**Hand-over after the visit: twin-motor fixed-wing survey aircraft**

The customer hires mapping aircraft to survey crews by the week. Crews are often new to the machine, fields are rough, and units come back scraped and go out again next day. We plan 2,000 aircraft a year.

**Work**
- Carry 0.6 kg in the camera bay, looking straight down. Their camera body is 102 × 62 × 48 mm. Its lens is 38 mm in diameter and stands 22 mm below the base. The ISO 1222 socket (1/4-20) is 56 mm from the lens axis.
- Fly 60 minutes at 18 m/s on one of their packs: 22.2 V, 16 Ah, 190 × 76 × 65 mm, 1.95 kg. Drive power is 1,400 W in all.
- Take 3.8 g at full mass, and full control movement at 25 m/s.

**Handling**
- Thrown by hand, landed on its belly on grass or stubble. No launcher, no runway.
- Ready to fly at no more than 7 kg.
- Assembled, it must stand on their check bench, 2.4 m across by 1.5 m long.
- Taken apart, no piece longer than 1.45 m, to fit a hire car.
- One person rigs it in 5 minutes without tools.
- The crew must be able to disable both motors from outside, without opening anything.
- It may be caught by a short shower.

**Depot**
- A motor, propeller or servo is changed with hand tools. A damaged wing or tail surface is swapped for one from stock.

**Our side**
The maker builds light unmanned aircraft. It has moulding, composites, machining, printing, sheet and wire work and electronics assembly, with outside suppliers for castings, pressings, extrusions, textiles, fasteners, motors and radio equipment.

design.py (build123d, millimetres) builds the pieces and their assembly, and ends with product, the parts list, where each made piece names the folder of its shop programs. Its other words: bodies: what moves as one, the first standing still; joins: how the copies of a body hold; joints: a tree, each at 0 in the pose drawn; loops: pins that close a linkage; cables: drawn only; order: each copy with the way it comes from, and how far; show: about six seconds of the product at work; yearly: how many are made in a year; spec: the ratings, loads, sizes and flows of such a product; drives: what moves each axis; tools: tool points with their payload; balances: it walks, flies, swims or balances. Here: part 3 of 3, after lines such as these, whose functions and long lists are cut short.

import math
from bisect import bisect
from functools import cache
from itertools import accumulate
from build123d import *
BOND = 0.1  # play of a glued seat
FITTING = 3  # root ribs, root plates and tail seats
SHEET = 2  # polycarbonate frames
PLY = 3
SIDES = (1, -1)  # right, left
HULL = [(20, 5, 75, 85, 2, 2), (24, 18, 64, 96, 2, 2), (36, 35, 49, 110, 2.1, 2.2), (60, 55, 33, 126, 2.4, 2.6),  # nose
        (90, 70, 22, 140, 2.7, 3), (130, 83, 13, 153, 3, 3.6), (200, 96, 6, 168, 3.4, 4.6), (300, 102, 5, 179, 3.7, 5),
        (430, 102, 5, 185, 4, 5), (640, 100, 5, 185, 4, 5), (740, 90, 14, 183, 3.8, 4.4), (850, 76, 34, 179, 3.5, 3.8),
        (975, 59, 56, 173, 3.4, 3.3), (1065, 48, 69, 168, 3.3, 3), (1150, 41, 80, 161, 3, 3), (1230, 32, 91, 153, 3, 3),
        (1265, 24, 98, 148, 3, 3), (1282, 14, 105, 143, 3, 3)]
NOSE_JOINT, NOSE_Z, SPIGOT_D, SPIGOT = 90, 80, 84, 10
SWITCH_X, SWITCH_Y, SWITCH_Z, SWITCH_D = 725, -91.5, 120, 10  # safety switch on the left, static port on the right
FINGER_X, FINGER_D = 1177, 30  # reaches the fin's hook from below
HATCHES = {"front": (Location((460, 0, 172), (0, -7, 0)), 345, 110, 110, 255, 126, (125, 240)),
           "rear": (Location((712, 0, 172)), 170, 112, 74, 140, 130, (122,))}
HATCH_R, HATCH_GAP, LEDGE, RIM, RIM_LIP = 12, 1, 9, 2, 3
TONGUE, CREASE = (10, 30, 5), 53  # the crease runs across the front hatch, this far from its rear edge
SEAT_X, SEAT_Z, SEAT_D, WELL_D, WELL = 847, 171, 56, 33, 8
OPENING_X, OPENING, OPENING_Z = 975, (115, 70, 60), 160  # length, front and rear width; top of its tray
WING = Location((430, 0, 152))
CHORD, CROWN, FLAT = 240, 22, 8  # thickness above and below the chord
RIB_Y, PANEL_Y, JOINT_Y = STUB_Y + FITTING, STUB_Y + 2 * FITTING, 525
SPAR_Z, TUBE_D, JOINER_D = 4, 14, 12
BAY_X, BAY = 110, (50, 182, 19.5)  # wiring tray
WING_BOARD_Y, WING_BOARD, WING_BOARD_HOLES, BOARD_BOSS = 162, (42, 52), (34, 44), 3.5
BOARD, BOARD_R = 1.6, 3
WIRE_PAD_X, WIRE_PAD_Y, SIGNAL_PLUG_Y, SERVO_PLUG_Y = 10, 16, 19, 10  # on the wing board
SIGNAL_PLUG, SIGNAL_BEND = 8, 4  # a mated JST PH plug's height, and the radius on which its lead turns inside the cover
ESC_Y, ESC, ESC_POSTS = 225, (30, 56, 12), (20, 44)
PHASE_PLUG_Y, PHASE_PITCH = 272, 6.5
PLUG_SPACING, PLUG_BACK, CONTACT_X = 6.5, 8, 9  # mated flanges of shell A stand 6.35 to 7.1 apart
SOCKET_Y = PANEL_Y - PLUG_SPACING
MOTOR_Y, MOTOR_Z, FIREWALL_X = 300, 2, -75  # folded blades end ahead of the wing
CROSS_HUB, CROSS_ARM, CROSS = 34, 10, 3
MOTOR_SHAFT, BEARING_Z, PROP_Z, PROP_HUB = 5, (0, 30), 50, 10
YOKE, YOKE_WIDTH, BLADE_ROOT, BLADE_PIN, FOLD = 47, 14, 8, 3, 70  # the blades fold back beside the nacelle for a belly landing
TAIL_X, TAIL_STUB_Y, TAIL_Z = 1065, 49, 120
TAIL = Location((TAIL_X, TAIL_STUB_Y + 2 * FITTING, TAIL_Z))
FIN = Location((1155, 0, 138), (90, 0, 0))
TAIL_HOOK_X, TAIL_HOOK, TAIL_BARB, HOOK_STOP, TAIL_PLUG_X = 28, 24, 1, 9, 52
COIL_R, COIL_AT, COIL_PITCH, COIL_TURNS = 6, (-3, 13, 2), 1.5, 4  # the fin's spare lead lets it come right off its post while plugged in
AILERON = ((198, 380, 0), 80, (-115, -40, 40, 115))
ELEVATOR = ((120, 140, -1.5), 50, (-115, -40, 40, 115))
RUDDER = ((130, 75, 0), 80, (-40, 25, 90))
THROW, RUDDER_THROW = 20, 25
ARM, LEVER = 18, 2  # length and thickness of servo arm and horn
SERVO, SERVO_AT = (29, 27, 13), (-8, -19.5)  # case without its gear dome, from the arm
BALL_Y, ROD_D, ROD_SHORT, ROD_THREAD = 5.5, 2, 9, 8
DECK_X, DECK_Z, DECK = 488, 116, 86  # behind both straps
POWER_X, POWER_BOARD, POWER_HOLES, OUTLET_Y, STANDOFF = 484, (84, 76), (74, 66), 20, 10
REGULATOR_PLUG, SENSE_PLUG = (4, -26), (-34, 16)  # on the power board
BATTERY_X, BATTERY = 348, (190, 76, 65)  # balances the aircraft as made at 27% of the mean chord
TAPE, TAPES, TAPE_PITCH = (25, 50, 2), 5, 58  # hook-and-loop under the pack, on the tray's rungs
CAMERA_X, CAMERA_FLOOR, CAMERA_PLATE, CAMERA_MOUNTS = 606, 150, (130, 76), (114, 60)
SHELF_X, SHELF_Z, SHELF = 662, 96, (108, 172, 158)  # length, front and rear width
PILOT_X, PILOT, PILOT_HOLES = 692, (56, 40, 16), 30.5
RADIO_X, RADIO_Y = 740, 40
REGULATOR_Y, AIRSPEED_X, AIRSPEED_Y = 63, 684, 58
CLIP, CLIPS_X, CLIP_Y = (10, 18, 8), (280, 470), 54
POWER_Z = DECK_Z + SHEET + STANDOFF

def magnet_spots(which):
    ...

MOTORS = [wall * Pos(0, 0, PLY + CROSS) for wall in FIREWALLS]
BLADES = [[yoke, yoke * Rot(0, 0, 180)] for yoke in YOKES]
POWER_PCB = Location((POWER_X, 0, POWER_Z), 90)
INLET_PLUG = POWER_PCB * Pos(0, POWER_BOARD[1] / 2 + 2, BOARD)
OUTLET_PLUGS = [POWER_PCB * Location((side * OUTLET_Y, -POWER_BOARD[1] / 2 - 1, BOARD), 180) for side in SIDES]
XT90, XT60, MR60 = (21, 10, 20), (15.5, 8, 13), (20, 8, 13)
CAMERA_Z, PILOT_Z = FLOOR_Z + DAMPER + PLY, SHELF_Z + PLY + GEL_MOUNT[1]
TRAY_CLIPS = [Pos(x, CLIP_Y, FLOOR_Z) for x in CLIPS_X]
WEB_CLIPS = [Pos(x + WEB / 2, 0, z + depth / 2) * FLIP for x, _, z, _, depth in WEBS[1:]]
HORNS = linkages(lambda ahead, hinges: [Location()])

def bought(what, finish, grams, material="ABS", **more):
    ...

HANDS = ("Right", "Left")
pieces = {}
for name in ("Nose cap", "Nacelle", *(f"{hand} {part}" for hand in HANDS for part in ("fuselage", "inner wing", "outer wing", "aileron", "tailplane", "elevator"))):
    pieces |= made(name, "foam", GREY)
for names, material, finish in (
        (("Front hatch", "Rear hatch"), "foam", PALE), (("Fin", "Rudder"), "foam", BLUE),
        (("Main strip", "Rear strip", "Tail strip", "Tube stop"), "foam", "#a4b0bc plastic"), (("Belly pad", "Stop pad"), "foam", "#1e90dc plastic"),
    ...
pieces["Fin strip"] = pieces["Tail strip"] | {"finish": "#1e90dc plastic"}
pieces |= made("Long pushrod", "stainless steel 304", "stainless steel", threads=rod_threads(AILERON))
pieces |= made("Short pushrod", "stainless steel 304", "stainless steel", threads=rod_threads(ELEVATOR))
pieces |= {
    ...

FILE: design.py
    "Pitot tube": bought("pitot tube 6 x 65, total pressure only", "aluminium", 4, "aluminium 6061-T6"),
    "Static port": bought("flush static port 10 mm with hose barb", "aluminium", 2, "aluminium 6061-T6"),
    "Safety switch": bought("latching two-pole safety push switch 10 mm, 5 V", "red plastic", 4),
}


# ---------------------------------------------------------------- bodies, joints, joins and order

def point(place, x=0, y=0, z=0):
    return [round(v, 4) for v in (place * Pos(x, y, z)).position]


def way(place, x=0, y=0, z=0):
    return [round(b - a, 4) for a, b in zip(point(place), point(place, x, y, z))]


def some(name, first, count):
    return [f"{name}-{first + k}" for k in range(count)]


def put(what, start=None, travel=60):
    step = {"put": [what] if isinstance(what, str) else what}
    return step | {"from": start, "travel": travel} if start else step


def group(name, *steps):
    return {"group": name, "steps": list(steps)}


def join(kind, to, *others):
    joins.extend([other, to, kind] for other in others)


ABOVE, BELOW, AHEAD, BEHIND = [0, 0, 1], [0, 0, -1], [-1, 0, 0], [1, 0, 0]
RIGHT, LEFT = "Right fuselage-1", "Left fuselage-1"
SURFACES = [("right aileron", "Right inner wing-1", "Long pushrod-1", AILERON, THROW, 1), ("left aileron", "Left inner wing-1", "Long pushrod-2", AILERON, THROW, -1),
            ("right elevator", "Right tailplane-1", "Short pushrod-1", ELEVATOR, THROW, 1), ("left elevator", "Left tailplane-1", "Short pushrod-2", ELEVATOR, THROW, -1),
            ("rudder", "Fin-1", "Long pushrod-3", RUDDER, RUDDER_THROW, 1)]
bodies, joints, loops, drives, joins, rigging = {"airframe": []}, [], [], [], [], {}

for k, (name, panel, rod, (_, ahead, hinges), throw, side) in enumerate(SURFACES):
    n, at, surface = k + 1, HORNS[k], f"{name.capitalize()}-1"
    axis, under, outboard = way(at, y=1), way(at, z=-1), way(at, y=side)
    forks, tongues = (some(half, 4 * k + 1, len(hinges)) for half in ("Hinge fork", "Hinge tongue"))
    studs, sockets, nuts, jams = (some(part, 2 * k + 1, 2) for part in ("Ball stud", "Ball socket", "Link nut", "Jam nut"))
    bodies[name] = [surface, f"Horn-{n}", f"Horn plate-{n}", f"Stiffener-{n}", *tongues, studs[1], nuts[1]]
    bodies[f"{name} arm"] = [f"Servo arm-{n}", studs[0], nuts[0]]
    bodies[f"{name} pushrod"] = [rod, *sockets, *jams]
    joints += [{"name": name, "type": "hinge", "on": "airframe", "moves": name, "at": point(at), "axis": axis, "range": [-throw, throw]},
               {"name": f"{name} servo", "type": "hinge", "on": "airframe", "moves": f"{name} arm", "at": point(at, -ahead), "axis": axis, "range": [-throw, throw]},
               {"name": f"{name} link", "type": "hinge", "on": f"{name} arm", "moves": f"{name} pushrod", "at": point(at, -ahead, side * BALL_Y, -ARM), "axis": axis,
                "range": [-throw, throw]}]
    loops.append({"between": [f"{name} pushrod", name], "at": point(at, 0, side * BALL_Y, -ARM), "axis": axis})
    drives.append({"joint": name, "by": [f"Servo case-{n}", f"Servo arm-{n}"], "rated": 0.15, "peak": 0.4, "speed": 460})  # arm and horn are 1 to 1
    join("glue", panel, *forks, f"Servo frame-{n}")
    join("glue", surface, *tongues, f"Horn-{n}", f"Horn plate-{n}", f"Stiffener-{n}")
    rigging[name] = [
        group(name, put(surface), put(f"Stiffener-{n}", under), put(f"Horn-{n}", under), put(f"Horn plate-{n}", way(at, z=1))),
        put(f"@{name}", BEHIND, 90), *(put([fork, tongue], under) for fork, tongue in zip(forks, tongues)),
        put(f"Servo frame-{n}", under), put([f"Servo case-{n}", f"Servo arm-{n}"], under),
        put(f"Servo cover-{n}", under), put(some("Cover screw", 2 * k + 1, 2), under),
        group(f"{name} pushrod", put(rod), put(jams[0], AHEAD, 20), put(jams[1], BEHIND, 20),
              put([sockets[0], studs[0]], AHEAD, 20), put([sockets[1], studs[1]], BEHIND, 20)),
        {"put": [f"@{name} pushrod"], "path": [way(at, y=8 * side), way(at, z=-50)]},
        {"put": nuts, "path": [way(at, y=-6 * side), way(at, z=-50)]}]

FOLDS = [f"{hand.lower()} blade {n}" for hand in HANDS for n in (1, 2)]
halves, wings, propellers = [], [], []
for k, (hand, side) in enumerate(zip(HANDS, SIDES)):
    n, name, outboard, inboard = k + 1, hand.lower(), [0, side, 0], [0, -side, 0]
    half, inner, outer, rib, plate = (f"{hand} {part}-1" for part in ("fuselage", "inner wing", "outer wing", "wing rib", "root plate"))
    frames = [f"{which} frame-{n}" for which in ("Front", "Middle", "Rear")]
    tubes, strips = ([f"{which} {part}-{n}" for which in ("Main", "Rear")] for part in ("tube", "strip"))
    stops, ties, outer_rings, inner_rings = (some(part, 2 * k + 1, 2) for part in ("Tube stop", "Tie plate", "Bearing outer ring", "Bearing inner ring"))
    stator, bell, pronged = f"Motor stator-{n}", f"Motor bell-{n}", some("Pronged nut", 4 * k + 1, 4)
    yoke, blades = f"Propeller yoke-{n}", some(f"{hand} blade", 1, 2)
    bodies[f"{name} propeller"] = [bell, *inner_rings, f"Shaft clip-{n}", yoke, f"Propeller washer-{n}", f"Spinner nut-{n}"]
    joints.append({"name": f"{name} propeller", "type": "hinge", "on": "airframe", "moves": f"{name} propeller", "at": point(MOTORS[k], z=BEARING_Z[1]), "axis": [-side, 0, 0]})
    drives.append({"joint": f"{name} propeller", "by": [stator, bell], "rated": 0.5, "peak": 0.75, "speed": 66600})
    for blade, fold, at in zip(blades, FOLDS[2 * k:], BLADES[k]):  # spinning holds a blade out; the airstream folds it once the motor is braked
        bodies[fold] = [blade]
        joints.append({"name": fold, "type": "hinge", "on": f"{name} propeller", "moves": fold, "at": point(at, YOKE / 2), "axis": way(at, y=1),
                       "range": [0, FOLD], "holds_by": "load"})
    join("glue", half, *frames, plate, f"Tail seat-{n}", f"Belly pad-{n}", "Nose cap-1", "Front rim-1", "Rear rim-1", "Battery tray-1", "Camera floor-1",
         "Avionics tray-1", "Antenna seat-1", "Receiver tray-1", "Tail seat-3", "Fin post-1")
    join("glue", "Cross deck-1", *frames[:2])
    join("glue", inner, outer, rib, *tubes, *strips, *ties, f"Wing tray-{n}", f"Nacelle-{n}")
    join("glue", f"Nacelle-{n}", *ties, f"Firewall-{n}")
    join("glue", outer, *tubes, *strips)
    join("glue", rib, *tubes)
    join("glue", tubes[0], stops[0], *ties)
    join("glue", tubes[1], stops[1])
    join("glue", f"Firewall-{n}", *ties)
    join("glue", f"Wing tray-{n}", f"Phase socket-{n}")  # double-sided tape
    join("press", f"Phase socket-{n}", f"Phase plug-{n}")  # sprung contacts, parted by hand
    join("press", f"Firewall-{n}", *pronged)  # the prongs bite into the plywood
    join("press", stator, *outer_rings)
    join("press", bell, *inner_rings)
    join("snap", bell, f"Shaft clip-{n}")
    join("snap", frames[0], rib)
    join("solder", "Power board-1", f"Feeder socket-{n}")
    join("press", f"Feeder socket-{n}", f"Feeder plug-{n}")  # sprung contacts, parted by hand
    halves.append([
        put(half), *(put(frame, inboard, 100) for frame in frames),
        group(f"{name} root plate", put(plate), put([f"Wing socket-{n}", *some("Float bush", 2 * k + 1, 2)], inboard), put(some("Plug screw", 4 * k + 1, 2), outboard)),
        put(f"@{name} root plate", outboard), put(some("Root screw", 2 * k + 1, 2), inboard, 120),
        group(f"{name} tail seat", put(f"Tail seat-{n}"), put(f"Tail socket-{n}", inboard)), put(f"@{name} tail seat", outboard, 90)])
    wings += [
        group(f"{name} wing", put(inner), put(outer, outboard), put(ties, BELOW),
              *(step for tube_, stop in zip(tubes, stops) for step in (group(tube_.lower(), put(tube_), put(stop, inboard, 160)), put(f"@{tube_.lower()}", BELOW))),
              put(strips, BELOW), put(f"Wing tray-{n}", BELOW),
              group(f"{name} rib", put(rib), put(f"Wing plug-{n}", outboard), put(some("Plug screw", 4 * k + 3, 2), inboard)), put(f"@{name} rib", inboard),
              put(f"Wing board-{n}", BELOW), put(some("Tray screw", 8 * k + 1, 4), BELOW), put(f"Nacelle-{n}", AHEAD, 180),
              group(f"{name} firewall", put(f"Firewall-{n}"), put(pronged, BEHIND)), put(f"@{name} firewall", AHEAD),
              # the motor comes with its bearings, bell and clip fitted; its maker's steps are listed here
              group(f"{name} motor", put(stator), put([outer_rings[0], inner_rings[0]], BEHIND), put([outer_rings[1], inner_rings[1]], AHEAD), put(bell, AHEAD),
                    put(f"Shaft clip-{n}", way(MOTORS[k], x=-1)), put(f"Motor plate-{n}", BEHIND), put(some("Mount screw", 8 * k + 1, 4), BEHIND)),
              put(f"@{name} motor", AHEAD), put(some("Mount screw", 8 * k + 5, 4), AHEAD, 90), *rigging[f"{name} aileron"],
              # the motor's plug has come straight through firewall and nacelle; the cover goes on when all leads are plugged
              put([f"Motor controller-{n}", f"Phase socket-{n}"], BELOW), {"put": [f"Phase plug-{n}"], "path": [[0, 7.8 * side, 0], [0, 0, -60]]},
              put(f"Wing cover-{n}", BELOW), put(some("Tray screw", 8 * k + 5, 4), BELOW)),
        put(f"@{name} wing", outboard, 200)]
    propellers += [put([yoke, *blades], AHEAD), put(f"Propeller washer-{n}", AHEAD), put(f"Spinner nut-{n}", AHEAD)]

tail_steps = []
for n, (name, panel, *_, side) in enumerate(SURFACES[2:], 1):
    at, cover = HORNS[n + 1], "Fin strip-1" if name == "rudder" else f"Tail strip-{n}"
    join("glue", panel, f"Tail tube-{n}", cover, f"Tail rib-{n}")
    join("glue", f"Tail rib-{n}", f"Tail tube-{n}")
    join("glue", f"Tail seat-{n}", f"Tail socket-{n}")
    join("press", f"Tail socket-{n}", f"Tail plug-{n}")  # sprung contacts, parted by hand
    join("snap", f"Tail seat-{n}", f"Tail rib-{n}")
    tail_steps += [
        group(f"tail panel {n}", put(panel), put(f"Tail tube-{n}", way(at, z=-1)), put(cover, way(at, z=-1)),
              put(f"Tail rib-{n}", way(at, y=-side)), *rigging[name]),
        # the servo's plug hangs out of the rib on its spare lead, and is pushed in by hand before the panel goes home
        put(f"Tail plug-{n}", way(at, y=side)), put(f"@tail panel {n}", way(at, y=side), 200)]

join("glue", RIGHT, LEFT)
join("glue", LEFT, "Safety switch-1")
join("glue", RIGHT, "Static port-1")
join("glue", "Nose cap-1", "Pitot tube-1")
# Regulator, sensor, radios, satellite receiver and cable clips stick on double-sided tape
join("glue", "Cross deck-1", "Regulator-1")
join("glue", "Battery tray-1", *some("Tape", 1, TAPES), *some("Cable clip", 1, 2))
join("glue", RIGHT, *some("Cable clip", 3, 2))
join("glue", "Avionics tray-1", "Airspeed sensor-1", "Telemetry radio-1", "Control receiver-1")
join("glue", "Receiver tray-1", "Satellite receiver-1")
join("solder", "Power board-1", "Battery socket-1")
join("press", "Battery socket-1", "Battery plug-1")  # sprung contacts, parted by hand
join("tie", "Battery-1", *some("Strap", 1, 2))  # hook-and-loop, each through two slots of the tray; they lie open until the pack is in
join("glue", "Battery-1", *some("Tape", 1, 4))  # the tape's loop side sticks to the pack, and peels off its hooks by hand
join("glue", "Battery stop-1", "Stop pad-1")
join("press", "Stop clamp-1", *some("Pronged nut", 9, 2))  # the prongs bite into the plywood
rim_steps, hatch_steps, magnets = [], [], 0
for n, (which, (seat, length, *_)) in enumerate(HATCHES.items(), 1):
    lid, frame, count = f"{which.capitalize()} hatch-1", f"{which.capitalize()} rim-1", len(magnet_spots(which))
    lower, upper = some("Magnet", magnets + 1, count), some("Magnet", magnets + count + 1, count)
    magnets += 2 * count
    join("glue", frame, *lower)
    join("glue", lid, *upper, f"Pull tab-{n}")
    for pair in zip(lower, upper):
        join("magnet", *pair)
    rim_steps += [put(frame, way(seat, z=1), 80), put(lower, way(seat, z=1))]
    hatch_steps += [group(f"{which} hatch", put(lid), put([*upper, f"Pull tab-{n}"], way(seat, z=-1))),
                    {"put": [f"@{which} hatch"], "turn": {"at": point(seat, -length, 0, TONGUE[2]), "axis": [0, 1, 0], "angle": -6}, "path": [way(seat, 13, 0, 1), [0, 0, 120]]}]

seated, carried = some("Magnet", magnets + 1, 2), some("Magnet", magnets + 3, 2)  # in the belly, and in the camera pane
join("glue", RIGHT, *seated)
join("glue", LEFT, *seated)
join("glue", "Camera pane-1", *carried)
for pair in zip(seated, carried):
    join("magnet", *pair)

order = [
    *halves[0], group("left half", *halves[1]),
    group("battery tray", put("Battery tray-1"), put([*some("Tape", 1, TAPES), *some("Cable clip", 1, 2)], ABOVE),
          group("battery stop", put("Battery stop-1"), put("Stop pad-1", BEHIND)), put("@battery stop", ABOVE),
          group("stop clamp", put("Stop clamp-1"), put(some("Pronged nut", 9, 2), BELOW)), put("@stop clamp", BELOW), put(some("Stop screw", 1, 2), ABOVE),
          {"put": some("Strap", 1, 2), "in_place": "threaded"}),
    put("@battery tray", [0, -1, 0], 100), put(some("Cable clip", 3, 2), [0, -1, 0]),
    group("cross deck", put("Cross deck-1"), put(some("Standoff", 1, 4), ABOVE), put(some("Button screw", 1, 4), BELOW),
          group("power board", put("Power board-1"), put(["Battery socket-1", *some("Feeder socket", 1, 2)], ABOVE)), put("@power board", ABOVE),
          put(some("Button screw", 5, 4), ABOVE), put(some("Feeder plug", 1, 2), BEHIND), put("Regulator-1", ABOVE)),
    put("@cross deck", [0, -1, 0], 100),
    group("camera mount", put("Camera floor-1"), put(some("Damper", 1, 4), ABOVE), put(some("Button screw", 9, 4), BELOW),
          put("Camera plate-1", ABOVE), put(some("Button screw", 13, 4), ABOVE)),
    put("@camera mount", [0, -1, 0], 100),
    group("avionics", put("Avionics tray-1"), put(some("Gel mount", 1, 4), ABOVE), put(some("Button screw", 17, 4), BELOW),
          put("Autopilot-1", ABOVE), put(some("Button screw", 21, 4), ABOVE), put(["Airspeed sensor-1", "Telemetry radio-1", "Control receiver-1"], ABOVE)),
    put("@avionics", [0, -1, 0], 100), put("Static port-1", [0, 1, 0]),
    group("antenna", put("Antenna seat-1"), put("Antenna-1", ABOVE), put("Antenna nut-1", BELOW)), put("@antenna", ABOVE),
    put("Receiver tray-1", ABOVE), put("Satellite receiver-1", ABOVE),
    group("fin seat", put("Tail seat-3"), put("Tail socket-3", BELOW)), put("@fin seat", ABOVE, 100),
    # all leads and hoses are laid in the open right half before the left one closes it
    put("@left half", [0, -1, 0], 120), put("Safety switch-1", [0, -1, 0]),
    group("nose", put("Nose cap-1"), put("Pitot tube-1", AHEAD)), put("@nose", AHEAD), put(some("Belly pad", 1, 2), BELOW), put(seated, BELOW), *rim_steps, put("Fin post-1", ABOVE, 120),
    put("Camera-1", ABOVE, 200), put("Camera screw-1", BELOW),
    group("camera pane", put("Camera pane-1"), put(carried, BELOW)), put("@camera pane", BELOW),
    put(["Main joiner-1", "Rear joiner-1", "Tail joiner-1"], [0, 1, 0], 380), *wings, *tail_steps,
    put("Battery-1", ABOVE, 200),
    {"put": ["Battery plug-1"], "path": [[-20, 0, 0], [0, 0, 220]]}, *hatch_steps, *propellers]


# ---------------------------------------------------------------- cables

def cable(d, colour, *through, side=1):
    """Points on the right side; each may be followed by its direction."""
    def turned(v):
        return [v[0], side * v[1], v[2]]
    cables.append({"d": d, "finish": f"{colour} rubber", "through": [["airframe", turned(p[:3]), *([turned(p[3:])] if len(p) > 3 else [])] for p in through]})


def within(place, *through):
    return [(*point(place, *p[:3]), *(way(place, *p[3:]) if len(p) > 3 else ())) for p in through]


def clipped(clips, y=0):
    return [(*point(Pos(0, y, 0) * clip, z=CLIP[2] / 2), *BEHIND) for clip in clips]


def pole_x(pole, side, reach):
    """The one pin-out of wing socket, wing plug and wing board: plus is the front contact on the right, the rear one on the left."""
    return BAY_X - reach * pole * side


def servo_lead(linkage, spare):
    """From a tail plug, round its spare turns, to the servo."""
    run = [(0, 4, 0, *OUT), *spare, (0, 24, 0, *OUT), (0, linkage[0][1] + SERVO_AT[1] - SERVO[1] / 2, 1, *OUT)]
    return [(TAIL_PLUG_X + x, *rest) for x, *rest in run]


def fin_coil():
    """A point at each quarter turn."""
    x, y, z = COIL_AT
    for k in range(4 * COIL_TURNS + 1):
        cos, sin = math.cos(k * math.pi / 2), math.sin(k * math.pi / 2)
        yield x + COIL_R * cos, y + COIL_R * sin, z - COIL_PITCH * k / 4, -sin, cos, 0


def board_lead(y, heading):
    """From the wing board, straight out of a signal plug and round to that heading."""
    reach, top = Vector(heading).normalized() * SIGNAL_BEND, PARTS_Z - SIGNAL_PLUG
    return [(BAY_X, WING_BOARD_Y + y, PARTS_Z, *BELOW), (BAY_X, WING_BOARD_Y + y, top, *BELOW),
            (BAY_X + reach.X, WING_BOARD_Y + y + reach.Y, top - SIGNAL_BEND, *heading)]


cables = []
AWG10, AWG12, AWG14, AWG18, HOSE, LEAD, RIBBON = 5, 4, 3, 2.3, 3, 2, 1.3
OUT, IN = [0, 1, 0], [0, -1, 0]
SPARE_TURN = [(5, 13, -2, *OUT), (-1, 19, -2, *AHEAD), (-7, 13, 0, *IN), (-1, 7, 3, *BEHIND), (5, 13, 2, *OUT)]
PARTS_Z, PHASE_Z = BAY[2] - FLAT - BOARD_BOSS - BOARD, BAY[2] - FLAT - MR60[1] / 2
WIRE_Z = PARTS_Z - AWG12 / 2 - BOND
POLES = (("red", 1), ("black", -1))
PACK_FRONT, PLUG_Z = BATTERY_X - BATTERY[0] / 2, POWER_Z + BOARD + 4.5
PILOT_SIDE, PILOT_REAR, PORT_Z = PILOT[1] / 2, PILOT_X + PILOT[0] / 2, PILOT_Z + 10
ESC_IN, ESC_OUT, SOCKET_BACK = ESC_Y - ESC[1] / 2, ESC_Y + ESC[1] / 2, SOCKET_Y - PLUG_BACK
FEEDER_X, SWITCH_BACK, BARB_Z = point(OUTLET_PLUGS[0], y=XT60[2])[0], SWITCH_Y + 20, SHELF_Z + PLY + 7
for colour, pole in POLES:
    y = 5.5 * pole
    cable(AWG10, colour, (PACK_FRONT, y, 72, *AHEAD), (PACK_FRONT - 22, y, 93, *ABOVE), (PACK_FRONT, y, 114, *BEHIND), (point(INLET_PLUG, y=XT90[2])[0], y, PLUG_Z, *BEHIND))
    cable(LEAD, colour, (*point(POWER_PCB * Pos(REGULATOR_PLUG), 2.5 * pole, 0, BOARD), *ABOVE), (POWER_X + 27 - 2 * pole, 32, 147, *OUT),
          (POWER_X + 22 - 2 * pole, REGULATOR_Y - 4, DECK_Z + SHEET + 12, *BELOW))
    cable(AWG18, colour, (POWER_X + 27.5, REGULATOR_Y + 6 + 1.5 * pole, 124, *BEHIND), (SHELF_X, 44 + 1.5 * pole, 112, *BEHIND),
          (PILOT_X - 2 + 1.5 * pole, PILOT_SIDE, PORT_Z - 6, *IN))  # 6 V rail
cable(HOSE, "white", (HULL[0][0] + 40, 0, NOSE_Z, *BEHIND), (110, 4, 76), (215, CLIP_Y - 2, 40), *clipped(TRAY_CLIPS), (540, AIRSPEED_Y, 42),
      (SHELF_X - 12, AIRSPEED_Y, BARB_Z, *BEHIND), (AIRSPEED_X - 9, AIRSPEED_Y, BARB_Z, *BEHIND))  # total pressure
cable(HOSE, "white", (SWITCH_X, -SWITCH_Y - 16, SWITCH_Z, *IN), (SWITCH_X - 14, AIRSPEED_Y + 2, BARB_Z + 6), (AIRSPEED_X + 9, AIRSPEED_Y, BARB_Z, *AHEAD))  # static pressure

for side in SIDES:
    for colour, pole in POLES:
        contact, pad, outer = pole_x(pole, side, CONTACT_X), pole_x(pole, side, WIRE_PAD_X), pole * side
        cable(AWG12, colour, (FEEDER_X, OUTLET_Y + 3.6 * outer, PLUG_Z, *BEHIND), (FEEDER_X + 15 - 2.5 * outer, 38, PLUG_Z + 3, 0, 1, 0.4),
              *within(WING, (contact, 78, SPAR_Z, *OUT), (contact, SOCKET_BACK, SPAR_Z, *OUT)), side=side)
        cable(AWG12, colour, *within(WING, (contact, PANEL_Y + PLUG_BACK, SPAR_Z, *OUT), (pad, WING_BOARD_Y - WING_BOARD[1] / 2, WIRE_Z, *OUT),
                                     (pad, WING_BOARD_Y - WIRE_PAD_Y, WIRE_Z, *OUT)), side=side)
        cable(AWG12, colour, *within(WING, (pad, WING_BOARD_Y + WIRE_PAD_Y, WIRE_Z, *OUT), (pad, ESC_IN, 1, *OUT)), side=side)
    cable(3, "grey", (PILOT_X - 2, PILOT_SIDE, PORT_Z + 2, *OUT), (SHELF_X, 48, 130, *AHEAD), (580, 54, 138, *AHEAD),
          *within(WING, (BAY_X, 82, SPAR_Z - 2, *OUT), (BAY_X, SOCKET_BACK, SPAR_Z - 2, *OUT)), side=side)  # ground, 6 V and aileron signal
    cable(RIBBON, "grey", *within(WING, *board_lead(-SIGNAL_PLUG_Y, IN), (BAY_X, PANEL_Y + PLUG_BACK, SPAR_Z, *IN)), side=side)
    cable(RIBBON, "white", *within(WING, *board_lead(SIGNAL_PLUG_Y, OUT), (BAY_X, ESC_IN, -1, *OUT)), side=side)
    cable(RIBBON, "orange", *within(WING, *board_lead(SERVO_PLUG_Y, (1, 1, 0)),
                                    (BAY_X + 17, ESC_IN, -3, *OUT), (BAY_X + 17, ESC_OUT, -3, *OUT), (BAY_X + 9.5, PANEL_Y + BAY[1] - 6, -1, *OUT), (BAY_X + 9.5, MOTOR_Y + 2, 6, *OUT),
                                    (BAY_X + 3, MOTOR_Y + 15, 6, *OUT), (BAY_X, AILERON[0][1] + SERVO_AT[1] - SERVO[1] / 2, 2, *OUT)), side=side)
    for colour, u in (("red", -1), ("black", 0), ("blue", 1)):
        x, y = BAY_X + PHASE_PITCH * u, MOTOR_Y + 3.2 * u
        cable(AWG14, colour, *within(WING, (x, ESC_OUT, 3.5, 0, 1, 0.5), (x, PHASE_PLUG_Y - MR60[2], PHASE_Z - 1, 0, 1, 0.5)), side=side)
        cable(AWG14, colour, *within(WING, (x, PHASE_PLUG_Y + MR60[2], PHASE_Z, *OUT), (x, y + 3, -4, *BELOW), (x - 11, y + 3, -14, *AHEAD),
                                     (20, y, -15.5, *AHEAD), (FIREWALL_X - PLY - CROSS, y, -15.5, *AHEAD)), side=side)
    cable(RIBBON, "orange", (PILOT_REAR, 6, PORT_Z, *BEHIND), *clipped(WEB_CLIPS, 6.5), (TAIL_X + 20, 8, 112, *BEHIND), *within(TAIL, (TAIL_PLUG_X, -FITTING - 14, 0, *OUT)), side=side)
    cable(RIBBON, "orange", *within(TAIL, *servo_lead(ELEVATOR, SPARE_TURN)), side=side)
    across = [(SWITCH_X + 2, -SWITCH_BACK, SWITCH_Z - 2, *IN)] if side < 0 else [(SWITCH_X + 2, SWITCH_BACK, SWITCH_Z + 2, *OUT), (SWITCH_X + 2, 0, 142, *OUT)]
    cable(LEAD, "white", *across, (PILOT_X + 10, 58, 130, *AHEAD), (580, 60, 143, *AHEAD),
          *within(WING, (BAY_X + 14, 66, SPAR_Z + 1), (BAY_X, 82, SPAR_Z + 2, *OUT), (BAY_X, SOCKET_BACK, SPAR_Z + 2, *OUT)), side=side)  # throttle, from the safety switch
cable(LEAD, "white", (PILOT_X + 9, -PILOT_SIDE, PORT_Z, *IN), (SWITCH_X - 2, SWITCH_BACK, SWITCH_Z + 2, *IN))  # both throttles, to the safety switch
cable(RIBBON, "orange", (PILOT_REAR, 0, PORT_Z, *BEHIND), *clipped(WEB_CLIPS, 5), (TAIL_X + 20, 4, 108, *BEHIND), (FINGER_X + 8, 18, 108, *BEHIND), *within(FIN, (TAIL_PLUG_X, -FITTING - 14, 0, *OUT)))
cable(RIBBON, "orange", *within(FIN, *servo_lead(RUDDER, fin_coil())))
cable(3, "red", (POWER_X + 27.5, REGULATOR_Y, 124, *BEHIND), (SHELF_X, 41, 118, *BEHIND), (PILOT_X - 8, PILOT_SIDE, PORT_Z - 3, *IN))  # 5 V rail
cable(LEAD, "grey", (*point(POWER_PCB, *SENSE_PLUG, BOARD), *ABOVE), (POWER_X, -42, 142, *BEHIND), (545, -46, 120, *BEHIND), (SHELF_X, -44, 120, *BEHIND),
      (PILOT_X - 3, -PILOT_SIDE, PORT_Z - 3, *OUT))  # current and voltage
cable(LEAD, "grey", (AIRSPEED_X + 6, AIRSPEED_Y - 12, BARB_Z, *IN), (PILOT_X + 6, PILOT_SIDE, PORT_Z - 3, *IN))  # airspeed
cable(LEAD, "black", (CAMERA_X + 36, -22, CAMERA_Z + 48, *ABOVE), (SHELF_X + 4, -36, 114, *BEHIND), (PILOT_X - 9, -PILOT_SIDE, PORT_Z - 3, *OUT))  # camera supply and trigger
cable(LEAD, "grey", (PILOT_REAR, 15, PORT_Z, *BEHIND), (RADIO_X + 2, RADIO_Y - 4, SHELF_Z + PLY + 12, 0.5, 0.5, -0.7))
cable(LEAD, "grey", (PILOT_REAR, -12, PORT_Z - 2, *BEHIND), (RADIO_X + 2, 4 - RADIO_Y, SHELF_Z + PLY + 10, 0.5, -0.5, -0.7))
for colour, y in (("red", 3), ("grey", 0)):  # supply pair and data lead of the satellite receiver
    cable(LEAD, colour, (PILOT_REAR, y, PORT_Z + 3, *BEHIND), *clipped(WEB_CLIPS, y), (OPENING_X - 8, y, 130, *BEHIND), (OPENING_X + 8, y, 142, 0.3, 0, 1), (OPENING_X + 18, y, 152, *BEHIND))
cable(LEAD, "black", (SEAT_X, 0, SEAT_Z + RIM - WELL - 10, *BELOW), (SEAT_X + 24, -3, 134, *BEHIND), *clipped(WEB_CLIPS[1:], -3), (OPENING_X - 8, -3, 130, *BEHIND),
      (OPENING_X + 8, -3, 142, 0.3, 0, 1), (OPENING_X + 18, -3, 152, *BEHIND))


def flying(turns, roll=0, pitch=0, yaw=0, seconds=1):
    move = {"right aileron": roll, "left aileron": -roll, "right elevator": pitch, "left elevator": pitch, "rudder": yaw}
    return {"move": move | {"right propeller": 360 * turns, "left propeller": 360 * turns}, "seconds": seconds, "steady": True}


product = {
    "name": "Twin-motor fixed-wing survey aircraft",
    "yearly": 2000,
    "pieces": pieces,
    "bodies": bodies,
    "joins": joins,
    "joints": joints,
    "loops": loops,
    "drives": drives,
    "tools": [{"on": "Camera plate-1", "at": [CAMERA_X, 0, CAMERA_Z], "payload_kg": 0.6}],
    "balances": True,  # it flies
    # 22.2 V, 80 A peak: battery, 10 AWG, XT90 (the hard isolation), power board with shunts;
    # then for each wing (32 A, 40 A peak) a 40 A fuse, XT60, 12 AWG, 40 A D-sub, wing board, 60 A controller.
    # 6 V 10 A and 5 V 3 A: regulator, fed through a 7 A fuse on the power board, to the autopilot's separate servo and logic rails,
    # the first by an 18 AWG pair (five servos stall at 6 A), the second by a two-core lead.
    # Motors, 40 A peak: three 14 AWG phases each, through an MR60 plug from their controller, which also brakes them; no encoders.
    # Aileron servos: autopilot, three-core lead, D-sub, wing board. Tail servos: three-core leads through the tail sockets.
    # On 5 V from the autopilot's ports: radio, control receiver, satellite receiver (coax to the antenna), airspeed sensor, camera.
    # Throttles: autopilot, one pole each of the safety switch, D-sub, wing board, controller. A controller without its signal stops its motor,
    # so the switch, which is worked from outside behind the wing, cuts both drives whatever the autopilot does.
    "cables": cables,
    "order": order,
    "show": [flying(2), flying(5, pitch=-THROW), flying(8, roll=THROW, yaw=-RUDDER_THROW), flying(12, roll=-THROW, yaw=RUDDER_THROW, seconds=1.3),
             flying(15, pitch=THROW), flying(16, seconds=0.6), {"move": dict.fromkeys(FOLDS, FOLD), "seconds": 0.8}],
    # Loads: battery and payload at 3.8 g, static thrust, and the air on an aileron at 25 m/s.
    "spec": {"size": [1350, 2100, 330], "grams": 6200, "volts": 22.2, "watts": 1400,
             "loads": [{"on": "Battery tray-1", "newtons": 73, "way": BELOW}, {"on": "Camera plate-1", "newtons": 23, "way": BELOW},
                       *({"on": plate, "newtons": 28, "way": AHEAD} for plate in some("Motor plate", 1, 2)),
                       *({"joint": f"{hand.lower()} aileron", "newton_metres": 0.08} for hand in HANDS)]},
}
